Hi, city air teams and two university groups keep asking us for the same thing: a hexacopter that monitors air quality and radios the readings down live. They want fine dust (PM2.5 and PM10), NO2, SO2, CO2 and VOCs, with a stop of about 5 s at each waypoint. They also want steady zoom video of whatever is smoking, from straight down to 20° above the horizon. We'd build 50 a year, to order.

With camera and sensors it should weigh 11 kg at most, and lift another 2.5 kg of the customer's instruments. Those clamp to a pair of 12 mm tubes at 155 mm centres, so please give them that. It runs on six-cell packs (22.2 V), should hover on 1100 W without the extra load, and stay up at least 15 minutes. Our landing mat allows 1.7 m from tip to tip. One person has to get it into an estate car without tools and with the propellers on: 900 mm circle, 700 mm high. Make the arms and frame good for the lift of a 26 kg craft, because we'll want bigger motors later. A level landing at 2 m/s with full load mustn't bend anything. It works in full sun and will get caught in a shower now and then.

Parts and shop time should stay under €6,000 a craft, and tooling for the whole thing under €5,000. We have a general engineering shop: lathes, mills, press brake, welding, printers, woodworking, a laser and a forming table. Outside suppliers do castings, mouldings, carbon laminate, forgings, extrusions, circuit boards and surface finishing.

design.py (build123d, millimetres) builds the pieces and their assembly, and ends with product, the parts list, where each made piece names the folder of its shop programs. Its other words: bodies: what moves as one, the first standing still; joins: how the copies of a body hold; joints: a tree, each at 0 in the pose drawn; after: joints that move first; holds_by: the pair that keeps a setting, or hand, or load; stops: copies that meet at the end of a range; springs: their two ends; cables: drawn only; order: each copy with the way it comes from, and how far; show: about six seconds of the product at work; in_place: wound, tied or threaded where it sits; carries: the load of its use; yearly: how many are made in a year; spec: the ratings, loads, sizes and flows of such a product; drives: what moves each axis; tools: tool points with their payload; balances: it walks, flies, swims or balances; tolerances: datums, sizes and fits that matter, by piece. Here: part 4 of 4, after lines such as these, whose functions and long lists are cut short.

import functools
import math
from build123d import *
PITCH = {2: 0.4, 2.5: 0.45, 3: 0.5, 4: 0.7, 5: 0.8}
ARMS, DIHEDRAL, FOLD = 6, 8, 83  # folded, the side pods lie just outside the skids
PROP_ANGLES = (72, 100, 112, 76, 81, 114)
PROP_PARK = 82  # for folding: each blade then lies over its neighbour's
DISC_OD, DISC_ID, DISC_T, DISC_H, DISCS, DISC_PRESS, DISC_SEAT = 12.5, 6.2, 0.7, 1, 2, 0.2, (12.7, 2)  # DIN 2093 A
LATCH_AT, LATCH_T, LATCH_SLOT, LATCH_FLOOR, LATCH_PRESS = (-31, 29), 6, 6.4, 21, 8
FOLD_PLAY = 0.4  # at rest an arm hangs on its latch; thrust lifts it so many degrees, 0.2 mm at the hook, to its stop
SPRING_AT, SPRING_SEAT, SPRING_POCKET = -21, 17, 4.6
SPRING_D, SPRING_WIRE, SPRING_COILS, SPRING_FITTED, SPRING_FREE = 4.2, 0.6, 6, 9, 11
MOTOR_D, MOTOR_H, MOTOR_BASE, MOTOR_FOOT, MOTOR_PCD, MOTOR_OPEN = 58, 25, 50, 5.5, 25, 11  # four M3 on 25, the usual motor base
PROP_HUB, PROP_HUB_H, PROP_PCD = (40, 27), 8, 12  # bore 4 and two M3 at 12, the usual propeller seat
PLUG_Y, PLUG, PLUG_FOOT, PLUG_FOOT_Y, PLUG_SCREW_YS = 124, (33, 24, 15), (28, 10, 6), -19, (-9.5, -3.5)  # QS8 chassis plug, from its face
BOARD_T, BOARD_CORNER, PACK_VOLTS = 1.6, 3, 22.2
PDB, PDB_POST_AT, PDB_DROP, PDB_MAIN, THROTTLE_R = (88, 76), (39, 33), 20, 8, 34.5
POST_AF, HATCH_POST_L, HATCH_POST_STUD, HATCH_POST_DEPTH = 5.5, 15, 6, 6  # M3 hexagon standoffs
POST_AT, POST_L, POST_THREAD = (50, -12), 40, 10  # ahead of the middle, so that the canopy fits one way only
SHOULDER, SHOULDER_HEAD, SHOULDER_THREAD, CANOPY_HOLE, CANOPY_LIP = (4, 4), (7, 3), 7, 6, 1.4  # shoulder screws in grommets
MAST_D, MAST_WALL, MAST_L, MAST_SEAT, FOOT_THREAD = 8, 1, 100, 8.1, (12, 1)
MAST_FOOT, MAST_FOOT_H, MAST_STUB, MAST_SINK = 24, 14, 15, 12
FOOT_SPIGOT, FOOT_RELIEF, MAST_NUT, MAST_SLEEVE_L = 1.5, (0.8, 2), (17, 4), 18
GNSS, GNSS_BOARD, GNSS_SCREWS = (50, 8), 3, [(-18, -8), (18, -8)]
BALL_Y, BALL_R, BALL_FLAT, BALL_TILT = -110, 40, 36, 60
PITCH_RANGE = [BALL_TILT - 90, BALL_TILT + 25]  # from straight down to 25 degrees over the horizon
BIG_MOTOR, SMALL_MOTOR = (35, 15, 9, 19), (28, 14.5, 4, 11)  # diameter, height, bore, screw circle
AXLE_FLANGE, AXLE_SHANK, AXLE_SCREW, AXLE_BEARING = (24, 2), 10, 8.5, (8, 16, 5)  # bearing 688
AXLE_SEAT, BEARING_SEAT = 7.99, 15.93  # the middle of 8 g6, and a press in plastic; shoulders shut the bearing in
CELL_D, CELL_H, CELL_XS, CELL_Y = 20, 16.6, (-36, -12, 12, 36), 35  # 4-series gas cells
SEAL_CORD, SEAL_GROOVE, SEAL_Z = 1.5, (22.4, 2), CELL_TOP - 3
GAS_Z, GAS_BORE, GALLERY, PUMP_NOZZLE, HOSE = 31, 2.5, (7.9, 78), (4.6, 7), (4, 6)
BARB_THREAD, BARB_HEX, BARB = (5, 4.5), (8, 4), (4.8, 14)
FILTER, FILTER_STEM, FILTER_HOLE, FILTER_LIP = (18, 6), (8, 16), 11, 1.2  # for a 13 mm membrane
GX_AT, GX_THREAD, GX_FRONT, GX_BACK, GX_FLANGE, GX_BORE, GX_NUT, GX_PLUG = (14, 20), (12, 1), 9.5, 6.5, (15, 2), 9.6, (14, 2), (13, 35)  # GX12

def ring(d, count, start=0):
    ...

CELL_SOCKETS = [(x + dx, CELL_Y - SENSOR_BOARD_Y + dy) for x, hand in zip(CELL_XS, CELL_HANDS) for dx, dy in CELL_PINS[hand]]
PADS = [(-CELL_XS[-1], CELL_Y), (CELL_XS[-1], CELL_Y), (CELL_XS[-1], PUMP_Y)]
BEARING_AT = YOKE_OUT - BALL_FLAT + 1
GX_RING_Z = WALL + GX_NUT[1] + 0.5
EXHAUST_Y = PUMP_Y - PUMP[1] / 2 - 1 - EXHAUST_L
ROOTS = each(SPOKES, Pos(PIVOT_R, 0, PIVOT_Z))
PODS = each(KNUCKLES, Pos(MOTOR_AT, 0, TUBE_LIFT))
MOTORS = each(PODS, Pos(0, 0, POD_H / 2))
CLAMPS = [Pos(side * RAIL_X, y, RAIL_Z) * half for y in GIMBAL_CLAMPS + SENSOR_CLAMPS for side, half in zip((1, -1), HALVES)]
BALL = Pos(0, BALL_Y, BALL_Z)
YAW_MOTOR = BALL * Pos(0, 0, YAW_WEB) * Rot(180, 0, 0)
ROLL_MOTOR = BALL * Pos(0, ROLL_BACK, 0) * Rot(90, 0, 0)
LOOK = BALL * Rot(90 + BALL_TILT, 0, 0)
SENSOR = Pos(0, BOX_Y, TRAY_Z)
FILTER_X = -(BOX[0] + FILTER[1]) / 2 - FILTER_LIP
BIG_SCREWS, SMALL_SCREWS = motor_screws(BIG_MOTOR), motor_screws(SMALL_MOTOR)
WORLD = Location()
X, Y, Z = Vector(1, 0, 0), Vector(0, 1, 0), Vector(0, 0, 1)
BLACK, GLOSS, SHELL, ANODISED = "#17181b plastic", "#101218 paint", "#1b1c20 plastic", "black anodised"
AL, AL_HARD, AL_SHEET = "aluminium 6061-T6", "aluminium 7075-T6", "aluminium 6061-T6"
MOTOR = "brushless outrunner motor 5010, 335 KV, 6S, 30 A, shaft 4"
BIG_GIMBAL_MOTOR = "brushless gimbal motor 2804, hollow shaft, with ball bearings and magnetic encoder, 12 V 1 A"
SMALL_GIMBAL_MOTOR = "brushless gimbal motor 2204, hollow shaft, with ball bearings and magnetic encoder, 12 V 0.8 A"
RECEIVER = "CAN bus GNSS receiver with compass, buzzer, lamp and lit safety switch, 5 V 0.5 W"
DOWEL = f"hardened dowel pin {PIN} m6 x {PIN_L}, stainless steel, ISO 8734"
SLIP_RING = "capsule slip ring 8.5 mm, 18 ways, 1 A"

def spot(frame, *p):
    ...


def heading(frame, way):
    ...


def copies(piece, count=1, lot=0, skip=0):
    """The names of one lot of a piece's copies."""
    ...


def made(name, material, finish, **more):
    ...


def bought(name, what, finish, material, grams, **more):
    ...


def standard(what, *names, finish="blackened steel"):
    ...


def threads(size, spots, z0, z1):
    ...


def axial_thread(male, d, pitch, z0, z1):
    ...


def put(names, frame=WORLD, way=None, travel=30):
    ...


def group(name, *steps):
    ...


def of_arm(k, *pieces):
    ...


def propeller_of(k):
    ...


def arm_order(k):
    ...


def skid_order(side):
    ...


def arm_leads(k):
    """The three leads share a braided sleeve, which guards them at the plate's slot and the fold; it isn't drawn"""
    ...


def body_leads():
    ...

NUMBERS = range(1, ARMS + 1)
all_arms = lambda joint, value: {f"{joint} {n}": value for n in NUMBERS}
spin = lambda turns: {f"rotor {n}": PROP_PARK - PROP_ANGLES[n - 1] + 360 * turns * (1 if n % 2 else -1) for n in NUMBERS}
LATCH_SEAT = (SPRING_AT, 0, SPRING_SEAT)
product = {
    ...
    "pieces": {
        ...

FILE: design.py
        **made("Latch spring", "stainless steel 304", "stainless steel"), **made("Pivot pin", "stainless steel 303", "stainless steel"),
        **made("Arm tube", AL, ANODISED), **made("Motor pod", AL, ANODISED), **made("Pod lid", AL_SHEET, ANODISED), **made("Propeller cover", AL_SHEET, ANODISED),
        **made("Distribution board", "FR4", "green"), **made("Hatch", AL_SHEET, ANODISED), **made("Battery pad", "foam", "black foam"),
        **made("Lower hull", "ASA", SHELL), **made("Upper hull", "ASA", SHELL), **made("Lower tail", "ASA", SHELL), **made("Upper tail", "ASA", SHELL),
        **made("Right fairing", "ASA", SHELL), **made("Left fairing", "ASA", SHELL), **made("Side cap", "ASA", SHELL),
        **made("Canopy", "ASA", GLOSS),
        **made("Mast foot", AL, ANODISED, threads=[axial_thread(True, *FOOT_THREAD, -MAST_STUB, -FOOT_SPIGOT - FOOT_RELIEF[1])]),
        **made("Mast doubler", "ASA", BLACK), **made("Mast", AL, ANODISED), **made("Puck base", "ASA", BLACK), **made("Puck cover", "ASA", BLACK),
        **made("Leg socket", AL, ANODISED), **made("Leg brace", AL, ANODISED), **made("Leg", AL_HARD, ANODISED), **made("Skid", AL_HARD, ANODISED), **made("Tee", "ASA", BLACK), **made("Foot", "rubber EPDM", "black rubber"), **made("Foot pad", "foam", "black foam"),
        **made("Leg clip", "ASA", BLACK), **made("Hanger", AL_SHEET, ANODISED), **made("Rail", AL, ANODISED), **made("Rail clamp", "ASA", BLACK),
        **made("Gimbal plate", AL_SHEET, ANODISED), **made("Upper damper plate", AL_SHEET, ANODISED), **made("Lower damper plate", AL_SHEET, ANODISED),
        **made("Gimbal base", "ASA", BLACK), **made("Yaw arm", "ASA", BLACK), **made("Roll yoke", "ASA", BLACK), **made("Pitch axle", AL_HARD, ANODISED),
        **made("Ball front", "ASA", SHELL), **made("Ball back", "ASA", SHELL),
        **made("Sensor tray", AL_SHEET, ANODISED), **made("Sensor box", "ASA", BLACK), **made("Sensor lid", "ASA", BLACK), **made("Sensor board", "FR4", "green"),
        **made("Gas hood", "PTFE", "white plastic"), **made("Lid pad", "foam", "black foam"),

        **bought("Motor base", MOTOR, ANODISED, "aluminium 7075", 22, threads=threads(3, ring(MOTOR_PCD, 4, 45), 0, MOTOR_FOOT)),
        **bought("Motor stator", MOTOR, "copper", "copper on silicon steel", 78), **bought("Motor bearing", MOTOR, "steel", "bearing steel", 2),
        **bought("Motor ring", MOTOR, "black paint", "steel and neodymium magnets", 54), **bought("Motor shaft", MOTOR, "stainless steel", "stainless steel", 4),
        **bought("Motor bell", MOTOR, "aluminium", "aluminium 7075", 16, threads=threads(3, ring(PROP_PCD, 2), MOTOR_H, MOTOR_H - 7)),
        **bought("Propeller CCW", "carbon propeller 19 x 5.7, anticlockwise", "#34363c plastic", "carbon laminate, solid in the hub", 38),
        **bought("Propeller CW", "carbon propeller 19 x 5.7, clockwise", "#34363c plastic", "carbon laminate, solid in the hub", 38),
        **bought("Speed controller", "brushless speed controller 6S 40 A with phase current limiting, set to 30 A, on a thermal pad", ANODISED, "circuit board in aluminium", 26),
        **bought("Battery", "lithium polymer pack 6S 22.2 V 20 Ah 15 C, with 200 A fuse, protection, thermistor and 8 AWG lead", "dark grey plastic", "lithium polymer", 2400),
        **bought("Battery plug", "QS8 anti-spark chassis plug, male, 110 A, 300 A for 10 s", "black plastic", "PA6 and copper", 32, threads=threads(3, [(0, y) for y in PLUG_SCREW_YS], 0, 8)),
        **bought("Pack plug", "QS8 anti-spark cable plug, female, 110 A, 300 A for 10 s", "black plastic", "PA6 and copper", 28),
        **bought("Arm fuse", "surface-mount fuse 40 A, at least 32 V DC, 10 x 3 x 3", "white plastic", "ceramic and copper", 0.3),
        **bought("Well trim", "self-adhesive rubber edge trim for 2 mm sheet, 70 long", "black rubber", "rubber EPDM", 3),
        **bought("Cable mount", "self-adhesive cable tie mount 12 x 12, with its tie", "black plastic", "PA6", 0.4),
        **bought("Battery strap", "hook-and-loop battery strap 20 mm", "black fabric", "fabric", 8),
        **bought("Power module", "power module 6S 200 A, with voltage and current sensing and 5 V 5 A output", "black plastic", "circuit board in plastic", 36),
        **bought("Autopilot", "flight controller with gyroscopes and accelerometers on internal dampers, barometer and 8 outputs, 5 V 2 W", "orange plastic", "circuit board in plastic", 40),
        **bought("Radio", "radio and video link air unit 2.4 GHz, 11 to 26 V 8 W, on a thermal pad", ANODISED, "circuit board in aluminium", 74),
        **bought("Mission computer", "single-board computer in a case, 7 to 28 V 2 W", "grey plastic", "circuit board in plastic", 24),
        **bought("Status light", "LED status light bar 5 V 0.3 W", "white plastic", "PC", 2),
        **bought("Aerial", "whip aerial 2.4 GHz with lead", "black plastic", "ABS", 9),
        **bought("Satellite receiver", RECEIVER, "green", "circuit board and ceramic", 22, threads=threads(2, GNSS_SCREWS, 0, GNSS_BOARD)),
        **bought("Safety button", RECEIVER, "white plastic", "PC", 0.2),
        **bought("Light pipe", "light pipe 5 mm", "white plastic", "PC", 0.1),
        **bought("Damper", "gimbal damper ball 14 x 12 for a 7 mm hole", "black rubber", "silicone", 1.4),
        **bought("Rail ring", "rubber grommet for a 16 mm hole, bore 11.5, 6 mm panel", "black rubber", "rubber EPDM", 1.4),
        **bought("Wire grommet", "rubber grommet for an 8 mm hole, bore 5.5, 2 mm panel", "black rubber", "rubber EPDM", 0.3),
        **bought("Riser grommet", "oval rubber grommet for an 8 x 18 hole, 2 mm panel", "black rubber", "rubber EPDM", 0.6),
        **bought("Canopy grommet", "rubber grommet for a 6 mm hole, bore 4, 1.7 mm panel", "black rubber", "rubber EPDM", 0.2),
        **bought("Filter grommet", "rubber grommet for an 11 mm hole, bore 7.5, 2 mm panel", "black rubber", "rubber EPDM", 0.4),
        **bought("Root sleeve", "rubber cable sleeve with collar for a 13 mm bore, 33 long", "black rubber", "rubber EPDM", 1.6),
        **bought("Pod sleeve", "rubber cable sleeve with collar for a 16 mm bore, 14 long", "black rubber", "rubber EPDM", 1),
        **bought("Knuckle sleeve", "rubber cable sleeve with collar for a 15 mm bore, 10 long", "black rubber", "rubber EPDM", 0.7),
        **bought("Mast sleeve", "slit rubber cable sleeve with collar for a 6 mm bore, 18 long", "black rubber", "rubber EPDM", 0.3),
        **bought("Strain relief", "strain relief bushing, hole 10 x 9, round cord 5", "black plastic", "PA6", 0.95),
        **bought("Latch pin", DOWEL, "stainless steel", "hardened stainless steel 420", 1.1), **bought("Strike pin", DOWEL, "stainless steel", "hardened stainless steel 420", 1.1),
        **bought("Disc spring", "disc spring DIN 2093 A, 12.5 x 6.2 x 0.7, 660 N", "phosphated, dark grey", "spring steel 51CrV4", 0.51, flexible=True),
        **bought("Friction washer", "vulcanised fibre washer 6.2 x 15 x 0.5", "dark red plastic", "vulcanised fibre", 0.1),
        **bought("Tube pin", "slotted spring pin ISO 8752, 3 mm, 4 long, stainless", "stainless steel", "stainless spring steel", 0.13, flexible=True),
        **bought("Mast pin", "slotted spring pin ISO 8752, 2 mm, 4 long, non-magnetic stainless", "stainless steel", "stainless spring steel", 0.06, flexible=True),
        **bought("Foot pin", "slotted spring pin ISO 8752 2 x 10, heavy duty, 2.82 kN", "oiled spring steel", "spring steel", 0.146, flexible=True),
        **bought("Hatch post", "male-female hexagon standoff M3 x 15 + 6, 5.5 across flats, brass", "brass", "brass", 3.34,
                 threads=[*threads(3, [(0, 0)], HATCH_POST_L, HATCH_POST_L - HATCH_POST_DEPTH), axial_thread(True, 3, PITCH[3], -1.5 * PITCH[3], -HATCH_POST_STUD)]),
        **bought("Board post", "hexagon standoff M3 x 20, female-female, 5.5 across flats, brass", "brass", "brass", 3.52, threads=[t for z in (0, PDB_DROP) for t in threads(3, [(0, 0)], z, PDB_DROP / 2)]),
        **bought("Canopy post", "hexagon standoff M3 x 40, female-female, 5.5 across flats, brass", "brass", "brass", 7.8,
                 threads=[*threads(3, [(0, 0)], 0, POST_THREAD), *threads(3, [(0, 0)], POST_L, POST_L - POST_THREAD)]),
        **bought("Canopy screw", "shoulder screw M3, shoulder 4 across and 4 long, 12.9", "blackened steel", "alloy steel 12.9", 1.5, threads=[axial_thread(True, 3, PITCH[3], -1.5, -SHOULDER_THREAD)]),
        **bought("Mast nut", "thin panel nut M12x1, hexagon 17, 4 thick, brass", "brass", "brass", 4.5, threads=[axial_thread(False, *FOOT_THREAD, 0, MAST_NUT[1])]),
        **bought("Gimbal stator", BIG_GIMBAL_MOTOR, ANODISED, "aluminium, steel and copper", 26, threads=threads(2, BIG_SCREWS, 0, 4)),
        **bought("Gimbal rotor", BIG_GIMBAL_MOTOR, ANODISED, "aluminium, steel and magnets", 18, threads=threads(2, BIG_SCREWS, BIG_MOTOR[1], BIG_MOTOR[1] - 4)),
        **bought("Pitch stator", SMALL_GIMBAL_MOTOR, ANODISED, "aluminium, steel and copper", 16, threads=threads(2, SMALL_SCREWS, 0, 4)),
        **bought("Pitch rotor", SMALL_GIMBAL_MOTOR, ANODISED, "aluminium, steel and magnets", 11, threads=threads(2, SMALL_SCREWS, SMALL_MOTOR[1], SMALL_MOTOR[1] - 4)),
        **bought("Slip ring case", SLIP_RING, "black plastic", "PA6", 2), **bought("Slip ring rotor", SLIP_RING, "black plastic", "PA6", 1),
        **bought("Gimbal controller", "three-axis gimbal controller, 14 to 26 V, with a 12 V 4 A converter and three 1.5 A motor drivers", "green", "circuit board", 28),
        **bought("Zoom camera", "2K block camera, 10x optical zoom, with inertial sensor, 12 V 3 W", "black plastic", "aluminium and glass", 95),
        **bought("Lens window", "coated glass window 24 x 1.5", "clear", "glass", 1.7),
        **bought("Gas cell", "4-series electrochemical gas cell, three electrodes, no bias, about 0.5 uA/ppm (one each for NO2 and SO2)", "grey plastic", "PC", 6),
        **bought("Optical cell", "4-series gas sensor with analogue output, 5 V (one NDIR for CO2, one PID for VOC)", "stainless steel", "stainless steel", 12),
        **bought("Cell socket", "pin receptacle with spring contact for a 1.5 mm pin", "gold", "brass", 0.1),
        **bought("Air pump", "diaphragm air pump 5 V 0.6 W, 0.3 l/min", "white plastic", "ABS", 24),
        **bought("Particle counter", "laser particle counter PM2.5 and PM10 with fan, 5 V 0.5 W", "steel", "ABS in a steel shield", 38),
        **bought("Inlet filter", "in-line filter with a 13 mm PTFE membrane, 5 um, PFA housing, 8 mm stems", "white plastic", "PTFE", 5),
        **bought("Hose barb", "hose barb fitting M5, hose 4 mm, straight, brass", "brass", "brass", 3.4, threads=[axial_thread(True, BARB_THREAD[0], PITCH[5], -PITCH[5], -BARB_THREAD[1])]),
        **bought("Feed hose", "silicone hose 4 x 6", "white rubber", "silicone", 0.8), **bought("Exhaust hose", "silicone hose 4 x 6", "white rubber", "silicone", 0.5),
        "Cell seal": {"bought": f"ORING {CELL_D}x{SEAL_CORD}", "material": "rubber FKM", "finish": "black rubber"},
        **bought("Sensor socket", "GX12 panel socket with 4 pins, 5 A", "nickel", "zinc alloy", 6.2, threads=[axial_thread(True, *GX_THREAD, 0, GX_FRONT)]),
        **bought("Sensor nut", "thin panel nut M12x1 of a GX12 socket, hexagon 14", "nickel", "brass", 1, threads=[axial_thread(False, *GX_THREAD, 0, GX_NUT[1])]),
        **bought("Sensor plug", "GX12 cable plug with 4 contacts and a screwed ring, 5 A", "nickel", "zinc alloy", 12, threads=[axial_thread(False, *GX_THREAD, GX_RING_Z, GX_FRONT)]),

        **standard("ISO7380 M3x8", "Bottom screw", "Top screw", "Motor screw", "Board screw", "Plug screw", "Hanger screw", "Pillar screw"), **standard("ISO7380 M3x6", "Hatch screw"),
        **standard("ISO7380 M4x8", "Pivot screw"), **standard("ISO4762 M3x30", "Tee bolt"), **standard("ISO7380 M2.5x6", "Lid screw"),
        **standard("ISO4762 M3x12", "Pod screw", finish="stainless steel"), **standard("ISO4762 M3x14", "Clip screw", finish="stainless steel"),
        **standard("ISO7380 M3x16", "Propeller screw"), **standard("ISO7380 M3x12", "Fairing screw", "Socket screw"), **standard("ISO4762 M2.5x12", "Cap screw"),
        **standard("ISO10642 M3x25", "Leg screw"), **standard("ISO7380 M3x25", "Rail screw"), **standard("ISO10511 M3", "Tee nut", "Clip nut", "Rail nut"),
        **standard("ISO4762 M2x6", "Stator screw"), **standard("ISO4762 M2x8", "Roll screw", "Rotor screw"), **standard("ISO4762 M2x8", "Yoke screw", finish="stainless steel"),
        **standard("ISO4762 M2x4", "Receiver screw", finish="stainless steel"),
        **standard("TAPPING 2.2x9.5", "Puck screw", "Base screw", "Controller screw"), **standard("TAPPING 2.2x6.5", "Axle screw", "Sensor screw", finish="stainless steel"),
        **standard("TAPPING 2.2x13", "Ball screw"), **standard("TAPPING 2.9x9.5", "Box screw"),
        **standard("BEARING 688", "Bearing inner ring", "Bearing outer ring", finish="steel")},

    "bodies": {
        "frame": ["Bottom plate-1"],
        **{f"latch {k + 1}": of_arm(k, "Latch") for k in range(ARMS)},
        **{f"arm {k + 1}": of_arm(k, "Knuckle", "Strike pin", ("Disc spring", DISCS), "Friction washer", "Knuckle sleeve", "Arm tube", ("Tube pin", 2), "Motor pod", "Pod sleeve", ("Pod screw", 2),
                                  "Pod lid", ("Lid screw", 4), "Speed controller", "Motor base", "Motor stator", ("Motor bearing", 2), ("Motor screw", 4)) for k in range(ARMS)},
        **{f"rotor {k + 1}": [propeller_of(k), *of_arm(k, "Motor ring", "Motor bell", "Motor shaft", "Propeller cover", ("Propeller screw", 2))] for k in range(ARMS)},
        "yaw": ["Yaw arm-1", "Gimbal rotor-1", "Slip ring rotor-1", "Gimbal stator-2", *copies("Rotor screw", 4), *copies("Roll screw", 4)],
        "roll": ["Roll yoke-1", "Gimbal rotor-2", "Pitch rotor-1", "Pitch axle-1", "Bearing inner ring-1", *copies("Rotor screw", 4, 1), *copies("Yoke screw", 4), *copies("Axle screw", 2)],
        "camera": ["Ball front-1", "Ball back-1", "Zoom camera-1", "Lens window-1", "Pitch stator-1", "Bearing outer ring-1", *copies("Stator screw", 4, 1), *copies("Ball screw", 2)]},

    "joins": [
        *[[f"{a}-{n}", f"{b}-{n}", how] for n in NUMBERS for a, b, how in (("Latch pin", "Root block", "press"), ("Strike pin", "Knuckle", "press"), ("Arm tube", "Knuckle", "glue"),
                                                                           ("Motor pod", "Arm tube", "clamp"), ("Speed controller", "Pod lid", "glue"),
                                                                           ("Root sleeve", "Root block", "press"), ("Pod sleeve", "Motor pod", "press"),
                                                                           ("Knuckle sleeve", "Knuckle", "press"), ("Friction washer", "Knuckle", "glue"))],
        *[[pin, f"{socket}-{k + 1}", "press"] for k in range(ARMS) for pin, socket in zip(copies("Tube pin", 2, k), ("Knuckle", "Motor pod"))],
        *[[unit, "Bottom plate-1", "glue"] for unit in ("Power module-1", "Mission computer-1", "Battery pad-1", "Battery pad-2")],
        ["Radio-1", "Top plate-1", "glue"], ["Autopilot-1", "Top plate-1", "glue"],
        *[[fuse, "Distribution board-1", "solder"] for fuse in copies("Arm fuse", ARMS)],
        *[[strap, "Battery-1", "tie"] for strap in copies("Battery strap", 2)],
        *[[damper, plate, "snap"] for damper in copies("Damper", 4) for plate in ("Upper damper plate-1", "Lower damper plate-1")],
        *[[rubber, "Bottom plate-1", "snap"] for rubber in copies("Riser grommet", 2)], *[[rubber, "Top plate-1", "snap"] for rubber in copies("Riser grommet", 2, 1) + copies("Wire grommet", 4)],
        *[[piece, "Top plate-1", "glue"] for piece in ("Well trim-1", "Well trim-2", "Cable mount-1")], ["Cable mount-2", "Mast doubler-1", "glue"], ["Pack plug-1", "Battery plug-1", "press"],
        *[join for n, hull in ((1, "Lower hull-1"), (2, "Lower tail-1")) for join in ([f"Strain relief-{n}", hull, "snap"], [f"Status light-{n}", hull, "glue"])],
        ["Mast doubler-1", "Canopy-1", "glue"], ["Mast sleeve-1", "Mast foot-1", "press"], *[[rubber, "Canopy-1", "snap"] for rubber in copies("Canopy grommet", 2)],
        ["Aerial-1", "Right fairing-1", "glue"], ["Aerial-2", "Left fairing-1", "glue"],
        ["Mast-1", "Mast foot-1", "glue"], ["Mast-1", "Puck base-1", "glue"], ["Light pipe-1", "Puck cover-1", "glue"],
        ["Foot pin-1", "Mast foot-1", "press"], ["Mast pin-1", "Mast foot-1", "press"], ["Mast pin-2", "Puck base-1", "press"],
        *[[f"Foot pad-{n}", f"Foot-{n}", "glue"] for n in (1, 2, 3, 4)],
        *[[foot, f"Skid-{side + 1}", "press"] for side in (0, 1) for foot in copies("Foot", 2, side)], ["Leg clip-1", "Leg-1", "clamp"], ["Leg clip-2", "Leg-3", "clamp"],
        *[join for n, rail in zip((1, 2, 3, 4), (1, 2, 2, 1)) for join in ([f"Rail ring-{n}", f"Hanger-{n}", "snap"], [f"Rail ring-{n}", f"Rail-{rail}", "press"])],
        *[[f"Rail clamp-{i + 1}", f"Rail-{i % 2 + 1}", "clamp"] for i in range(len(CLAMPS))],
        ["Slip ring case-1", "Gimbal base-1", "glue"], ["Slip ring rotor-1", "Gimbal rotor-1", "glue"],
        ["Lens window-1", "Ball front-1", "glue"], ["Bearing outer ring-1", "Ball front-1", "press"],
        *[[socket, "Sensor board-1", "solder"] for socket in copies("Cell socket", len(CELL_SOCKETS))],  # the cells plug into these, and the hood holds them down
        ["Particle counter-1", "Sensor box-1", "glue"], *[[pad, "Sensor lid-1", "glue"] for pad in copies("Lid pad", len(PADS))],
        ["Filter grommet-1", "Sensor box-1", "snap"], ["Inlet filter-1", "Filter grommet-1", "press"], ["Inlet filter-1", "Gas hood-1", "press"],
        ["Feed hose-1", "Air pump-1", "press"], ["Feed hose-1", "Hose barb-1", "press"], ["Exhaust hose-1", "Air pump-1", "press"]],

    "joints": [
        *[joint for k, n in enumerate(NUMBERS) for joint in (
            {"name": f"latch {n}", "type": "hinge", "on": "frame", "moves": f"latch {n}", "at": spot(ROOTS[k], LATCH_AT[0], 0, LATCH_AT[1]), "axis": heading(ROOTS[k], Y), "range": [0, LATCH_PRESS]},
            {"name": f"fold {n}", "type": "hinge", "on": "frame", "moves": f"arm {n}", "at": spot(ROOTS[k], 0, 0, 0), "axis": heading(ROOTS[k], Y), "range": [-FOLD_PLAY, FOLD],
             "after": {f"latch {n}": LATCH_PRESS, f"rotor {n}": PROP_PARK - PROP_ANGLES[k]}, "holds_by": [f"Latch-{n}", f"Strike pin-{n}"]},
            {"name": f"rotor {n}", "type": "hinge", "on": f"arm {n}", "moves": f"rotor {n}", "at": spot(MOTORS[k], 0, 0, 0), "axis": heading(MOTORS[k], Z)})],
        {"name": "gimbal yaw", "type": "hinge", "on": "frame", "moves": "yaw", "at": spot(YAW_MOTOR, 0, 0, 0), "axis": [0, 0, 1]},
        {"name": "gimbal roll", "type": "hinge", "on": "yaw", "moves": "roll", "at": spot(ROLL_MOTOR, 0, 0, 0), "axis": [0, 1, 0], "range": [-45, 45]},
        {"name": "gimbal pitch", "type": "hinge", "on": "roll", "moves": "camera", "at": spot(BALL, 0, 0, 0), "axis": [-1, 0, 0], "range": PITCH_RANGE}],
    "stops": [stop for n in NUMBERS for stop in (
        *[{"joint": f"fold {n}", "at": at, "between": [f"Knuckle-{n}", f"Root block-{n}"]} for at in (-FOLD_PLAY, FOLD)],
        *[{"joint": f"latch {n}", "at": at, "between": [f"Latch-{n}", f"Root block-{n}"]} for at in (0, LATCH_PRESS)])],
    "springs": [{"copy": f"Latch spring-{n}", "from": ["frame", spot(ROOTS[k], *LATCH_SEAT)], "to": [f"latch {n}", spot(ROOTS[k], SPRING_AT, 0, SPRING_SEAT + SPRING_FITTED)]} for k, n in enumerate(NUMBERS)],
    "drives": [
        # 335 rpm/V: 0.029 N m an ampere, at 20 A and 30 A; 8400 rpm unloaded on a full pack. At peak a propeller turns 5400 rpm and gives 36 N.
        *[{"joint": f"rotor {n}", "by": [f"Motor stator-{n}", f"Motor ring-{n}"], "rated": 0.58, "peak": 0.85, "speed": 8400 * 6} for n in NUMBERS],
        {"joint": "gimbal yaw", "by": ["Gimbal stator-1", "Gimbal rotor-1"], "rated": 0.06, "peak": 0.1, "speed": 145},
        {"joint": "gimbal roll", "by": ["Gimbal stator-2", "Gimbal rotor-2"], "rated": 0.06, "peak": 0.1, "speed": 145},
        {"joint": "gimbal pitch", "by": ["Pitch rotor-1", "Pitch stator-1"], "rated": 0.03, "peak": 0.05, "speed": 145}],
    "carries": [{"on": ["Rail-1", "Rail-2"], "newtons": 25}],
    "tools": [{"on": "Sensor tray-1", "at": spot(SENSOR, 0, 0, 0), "payload_kg": 2.5}],

    # Supply: the pack gives 22.2 V, 50 A in hover and 180 A for seconds, through its fuse, the QS8 plugs at the tail, the power module and 8 AWG leads with ring lugs to the distribution board.
    # 22.2 V, 30 A peak to each speed controller, through its own 40 A fuse under the board: a 14 AWG pair on an XT60 plug and a signal lead inside the arm; three phase leads go on to its motor. No brakes, no encoders.
    # Each speed controller measures its motor's current and holds it to that peak, also at full throttle on a full pack.
    # These six leads end in bullet plugs inside the pod; signal leads end in keyed JST-GH plugs, the mast's in a 4-way JST-SH, which passes its bore. These plugs aren't drawn
    # The gimbal's data cores end in Pico-Clasp plugs and the sensor board's supply in a 5-way JST-GH, so that the pack's voltage can't be plugged into the socket next to its own.
    # 22.2 V through fuses in holders behind the hatch: 3 A to the gimbal, on three contacts a pole, and 1 A each to radio, mission computer and sensor board. Their data cores pass through the board.
    # 5 V, 5 A from the power module to the autopilot alone, which feeds the puck with its safety switch, and the two lights.
    # 12 V, 4 A from the gimbal controller, of which motors and camera take 3.05 A at peak (42 W, or 2.1 A from an empty pack): the yaw motor and its encoder directly; roll, pitch and camera
    # through the slip ring and the hollow shafts.
    # 5 V, 1 A from the sensor board's converter: the optical cells, the particle counter, and the pump through its transistor; 3.3 V from that for the controller and the potentiostats.
    # Stop: the handset's switch and the safety switch on the puck cut the six drive signals at the autopilot. The plug at the tail isolates the craft; it is the last thing put in and the first pulled.
    "cables": [*[cable for k in range(ARMS) for cable in arm_leads(k)], *body_leads()],

    "order": [
        put("Bottom plate-1"), put(copies("Riser grommet", 2), WORLD, Z, 10),
        *[step for k in range(ARMS) for step in arm_order(k)],
        put(copies("Standoff", 8), WORLD, Z), put(copies("Bottom screw", 8, skip=24), WORLD, -Z),
        put("Battery plug-1", WORLD, Z), put(copies("Plug screw", 2), WORLD, -Z), put("Power module-1", WORLD, -Z),
        put(copies("Board post", 4), WORLD, -Z), put(copies("Board screw", 4), WORLD, Z), group("power board", put("Distribution board-1"), put(copies("Arm fuse", ARMS), WORLD, -Z)), put("@power board", WORLD, -Z), put(copies("Hatch post", 4), WORLD, -Z),
        put(["Mission computer-1", "Battery pad-1", "Battery pad-2"], WORLD, Z),
        group("nose", put("Lower hull-1"), put("Status light-1", WORLD, Y)), group("tail", put("Lower tail-1"), put("Status light-2", WORLD, -Y)),
        put("@nose", WORLD, -Z, 90), put("@tail", WORLD, -Z, 90), put("Right fairing-1", WORLD, -Z, 60), put("Left fairing-1", WORLD, -Z, 60), put(copies("Fairing screw", 12), WORLD, -Z),
        put(copies("Strain relief", 2), WORLD, -Z, 12), put("Hatch-1", WORLD, -Z), put(copies("Hatch screw", 4), WORLD, -Z),
        put(copies("Leg socket", 4), WORLD, -Z), put(copies("Leg brace", 4), WORLD, Z, 45), put(copies("Socket screw", 16), WORLD, Z, 60),
        *[group(f"hanger {n}", put(f"Hanger-{n}"), put(f"Rail ring-{n}", WORLD, Y, 12)) for n in (1, 2, 3, 4)],
        *[put(f"@hanger {n}", WORLD, -Z) for n in (1, 2, 3, 4)], put(copies("Hanger screw", 8), WORLD, Z, 60),
        group("shelf", put("Top plate-1"), put(copies("Wire grommet", 4) + copies("Riser grommet", 2, 1), WORLD, Z, 10), put("Well trim-1", WORLD, -Y, 10), put("Well trim-2", WORLD, Y, 10),
              put(copies("Canopy post", 2), WORLD, Z), put(copies("Top screw", 2, skip=40), WORLD, -Z),
              put(["Autopilot-1", "Radio-1", "Cable mount-1"], WORLD, Z)),
        put("@shelf", WORLD, Z), put(copies("Top screw", 40), WORLD, Z),
        *[put(name, WORLD, Z, 60) for name in ("Upper hull-1", "Upper tail-1", "Side cap-1", "Side cap-2")], put(copies("Cap screw", 12), WORLD, Z), put(copies("Aerial", 2), WORLD, Z, 110),
        *skid_order(0), *skid_order(1),

        *[group(f"clamp {n}", put(f"Rail clamp-{n}"), put(f"Rail nut-{n}", WORLD, Z, 10)) for n in range(1, len(CLAMPS) + 1)],
        *[put(f"@clamp {n}", WORLD, -Z) for n in (3, 4, 5, 6)], put(copies("Rail", 2), WORLD, -Y, 300),
        *[put(f"@clamp {n}", WORLD, -Y, 70) for n in (1, 2)], *[put(f"@clamp {n}", WORLD, Y, 60) for n in (7, 8)],

        group("ball", put("Ball front-1"), put("Lens window-1", LOOK, Z), put(["Pitch stator-1", "Pitch rotor-1"], WORLD, X), put(copies("Stator screw", 4, 1), WORLD, -X, 10),
              put(["Bearing inner ring-1", "Bearing outer ring-1"], WORLD, -X), put("Zoom camera-1", LOOK, -Z, 50), put("Ball back-1", LOOK, -Z, 50), put(copies("Ball screw", 2), LOOK, -Z, 45)),
        group("yoke", put("Roll yoke-1"), put(["Gimbal stator-2", "Gimbal rotor-2"], WORLD, Y), put(copies("Rotor screw", 4, 1), WORLD, -Y), put("@ball", WORLD, -Y, 70),
              put(copies("Yoke screw", 4), WORLD, X), put("Pitch axle-1", WORLD, -X), put(copies("Axle screw", 2), WORLD, -X)),
        group("control box", put("Gimbal base-1"), put(["Gimbal stator-1", "Gimbal rotor-1"], WORLD, -Z), put(copies("Stator screw", 4), WORLD, Z, 45),
              put(["Slip ring case-1", "Slip ring rotor-1"], WORLD, Z, 50), put("Gimbal controller-1", WORLD, Z), put(copies("Controller screw", 4), WORLD, Z)),
        group("damper set", put("Lower damper plate-1"), put(copies("Damper", 4), WORLD, Z, 10), put("Upper damper plate-1", WORLD, Z, 10)),
        group("mount", put("@control box"), put("@damper set", WORLD, Z), put(copies("Base screw", 4), WORLD, Z)),
        group("gimbal", put("Gimbal plate-1"), put(copies("Standoff", 3, skip=8), WORLD, Z), put(copies("Pillar screw", 3), WORLD, -Z), put("@mount", WORLD, Z, 70), put(copies("Pillar screw", 3, 1), WORLD, Z),
              put("Yaw arm-1", WORLD, -Z), put(copies("Rotor screw", 4), WORLD, -Z), put("@yoke", WORLD, -Y, 90), put(copies("Roll screw", 4), WORLD, Y)),
        put("@gimbal", WORLD, -Z, 70),
        group("gas board", put("Sensor board-1"), put(copies("Cell socket", len(CELL_SOCKETS)), WORLD, Z), put(copies("Gas cell", 2) + copies("Optical cell", 2), WORLD, Z)),
        group("gas line", put("Gas hood-1"), put(copies("Cell seal", 4), WORLD, -Z, 10), put("Hose barb-1", WORLD, -Y), put("Feed hose-1", WORLD, -Y), put("Air pump-1", WORLD, -Y)),
        group("sensor lid", put("Sensor lid-1"), put(copies("Lid pad", len(PADS)), WORLD, -Z, 10)),
        group("sensor unit", put("Sensor box-1"), put("Sensor socket-1", WORLD, Y, 20), put("Sensor nut-1", WORLD, -Y, 15), put("Filter grommet-1", WORLD, -X, 10),
              put("@gas board", WORLD, Z, 40), put(copies("Sensor screw", 4), WORLD, Z, 45),
              put("Particle counter-1", WORLD, Z, 45), put("@gas line", WORLD, Z, 45), put("Exhaust hose-1", WORLD, -Y, 15), put("@sensor lid", WORLD, Z),
              put(copies("Box screw", 4, 1), WORLD, Z), put("Sensor tray-1", WORLD, -Z), put(copies("Box screw", 4), WORLD, -Z)),
        put("@sensor unit", WORLD, -Z, 60), put(copies("Rail screw", len(CLAMPS)), WORLD, -Z), put("Sensor plug-1", WORLD, -Y, 15), put("Inlet filter-1", WORLD, -X, 40),

        put("Battery-1", WORLD, Z, 90), {"put": copies("Battery strap", 2), "in_place": "tied"},
        group("puck cover", put("Puck cover-1"), put("Light pipe-1", WORLD, Z, 10)),
        group("puck", put("Puck base-1"), put(["Satellite receiver-1", "Safety button-1"], WORLD, Z), put(copies("Receiver screw", 2), WORLD, -Z), put("@puck cover", WORLD, Z), put(copies("Puck screw", 3), WORLD, -Z)),
        group("mast foot", put("Mast foot-1"), put("Foot pin-1", WORLD, -Z)),
        group("canopy", put("Canopy-1"), put(copies("Canopy grommet", 2), WORLD, Z, 15), put("Mast doubler-1", WORLD, -Z), put("@mast foot", WORLD, Z), put("Mast nut-1", WORLD, -Z),
              put("Mast-1", WORLD, Z), put("@puck", WORLD, Z), put(copies("Mast pin", 2), WORLD, Y, 10), put(["Mast sleeve-1", "Cable mount-2"], WORLD, -Z)),
        put("@canopy", WORLD, Z, 50), put(copies("Canopy screw", 2), WORLD, Z),
        *[step for k in range(ARMS) for step in (put(propeller_of(k), PODS[k], Z), put(of_arm(k, "Propeller cover"), PODS[k], Z), put(of_arm(k, ("Propeller screw", 2)), PODS[k], Z))],
        put("Pack plug-1", WORLD, Y)],

    "show": [
        {"move": {**spin(0), **all_arms("latch", LATCH_PRESS)}, "seconds": 0.3}, {"move": all_arms("fold", FOLD), "seconds": 0.9},
        {"move": all_arms("fold", 0), "seconds": 0.9}, {"move": all_arms("latch", 0), "seconds": 0.3},
        {"move": {**spin(2), "gimbal pitch": BALL_TILT}, "seconds": 1.2, "steady": True},
        {"move": {**spin(5), "gimbal yaw": 70, "gimbal roll": 25}, "seconds": 1.2, "steady": True},
        {"move": {**spin(8), "gimbal yaw": -70, "gimbal roll": -25, "gimbal pitch": 30}, "seconds": 1.2, "steady": True},
        {"move": {**spin(11), "gimbal yaw": 0, "gimbal roll": 0, "gimbal pitch": PITCH_RANGE[0]}, "seconds": 1.2, "steady": True}],

    "tolerances": {"Pitch axle": {"features": [{"at": [AXLE_SEAT / 2, 0, BEARING_AT + AXLE_BEARING[2] / 2], "size": [-0.004, 0.005], "ra": 0.8}]}},  # 8 g6

    "spec": {
        "size": [None, None, 676], "volts": PACK_VOLTS, "watts": 1100,
        "grams": 9900,
        "loads": [{"on": "Motor pod-1", "newtons": 42.5, "way": heading(PODS[0], Z), "at": spot(MOTORS[0], 0, 0, 0)}],  # a sixth of the stated 26 kg
        "flows": [{"of": "air", "bar": 0.05, "in": spot(SENSOR, FILTER_X - FILTER_STEM[1], CELL_Y, GAS_Z), "out": spot(SENSOR, CELL_XS[-1], EXHAUST_Y + 2, GAS_Z), "bore": 2}]}}
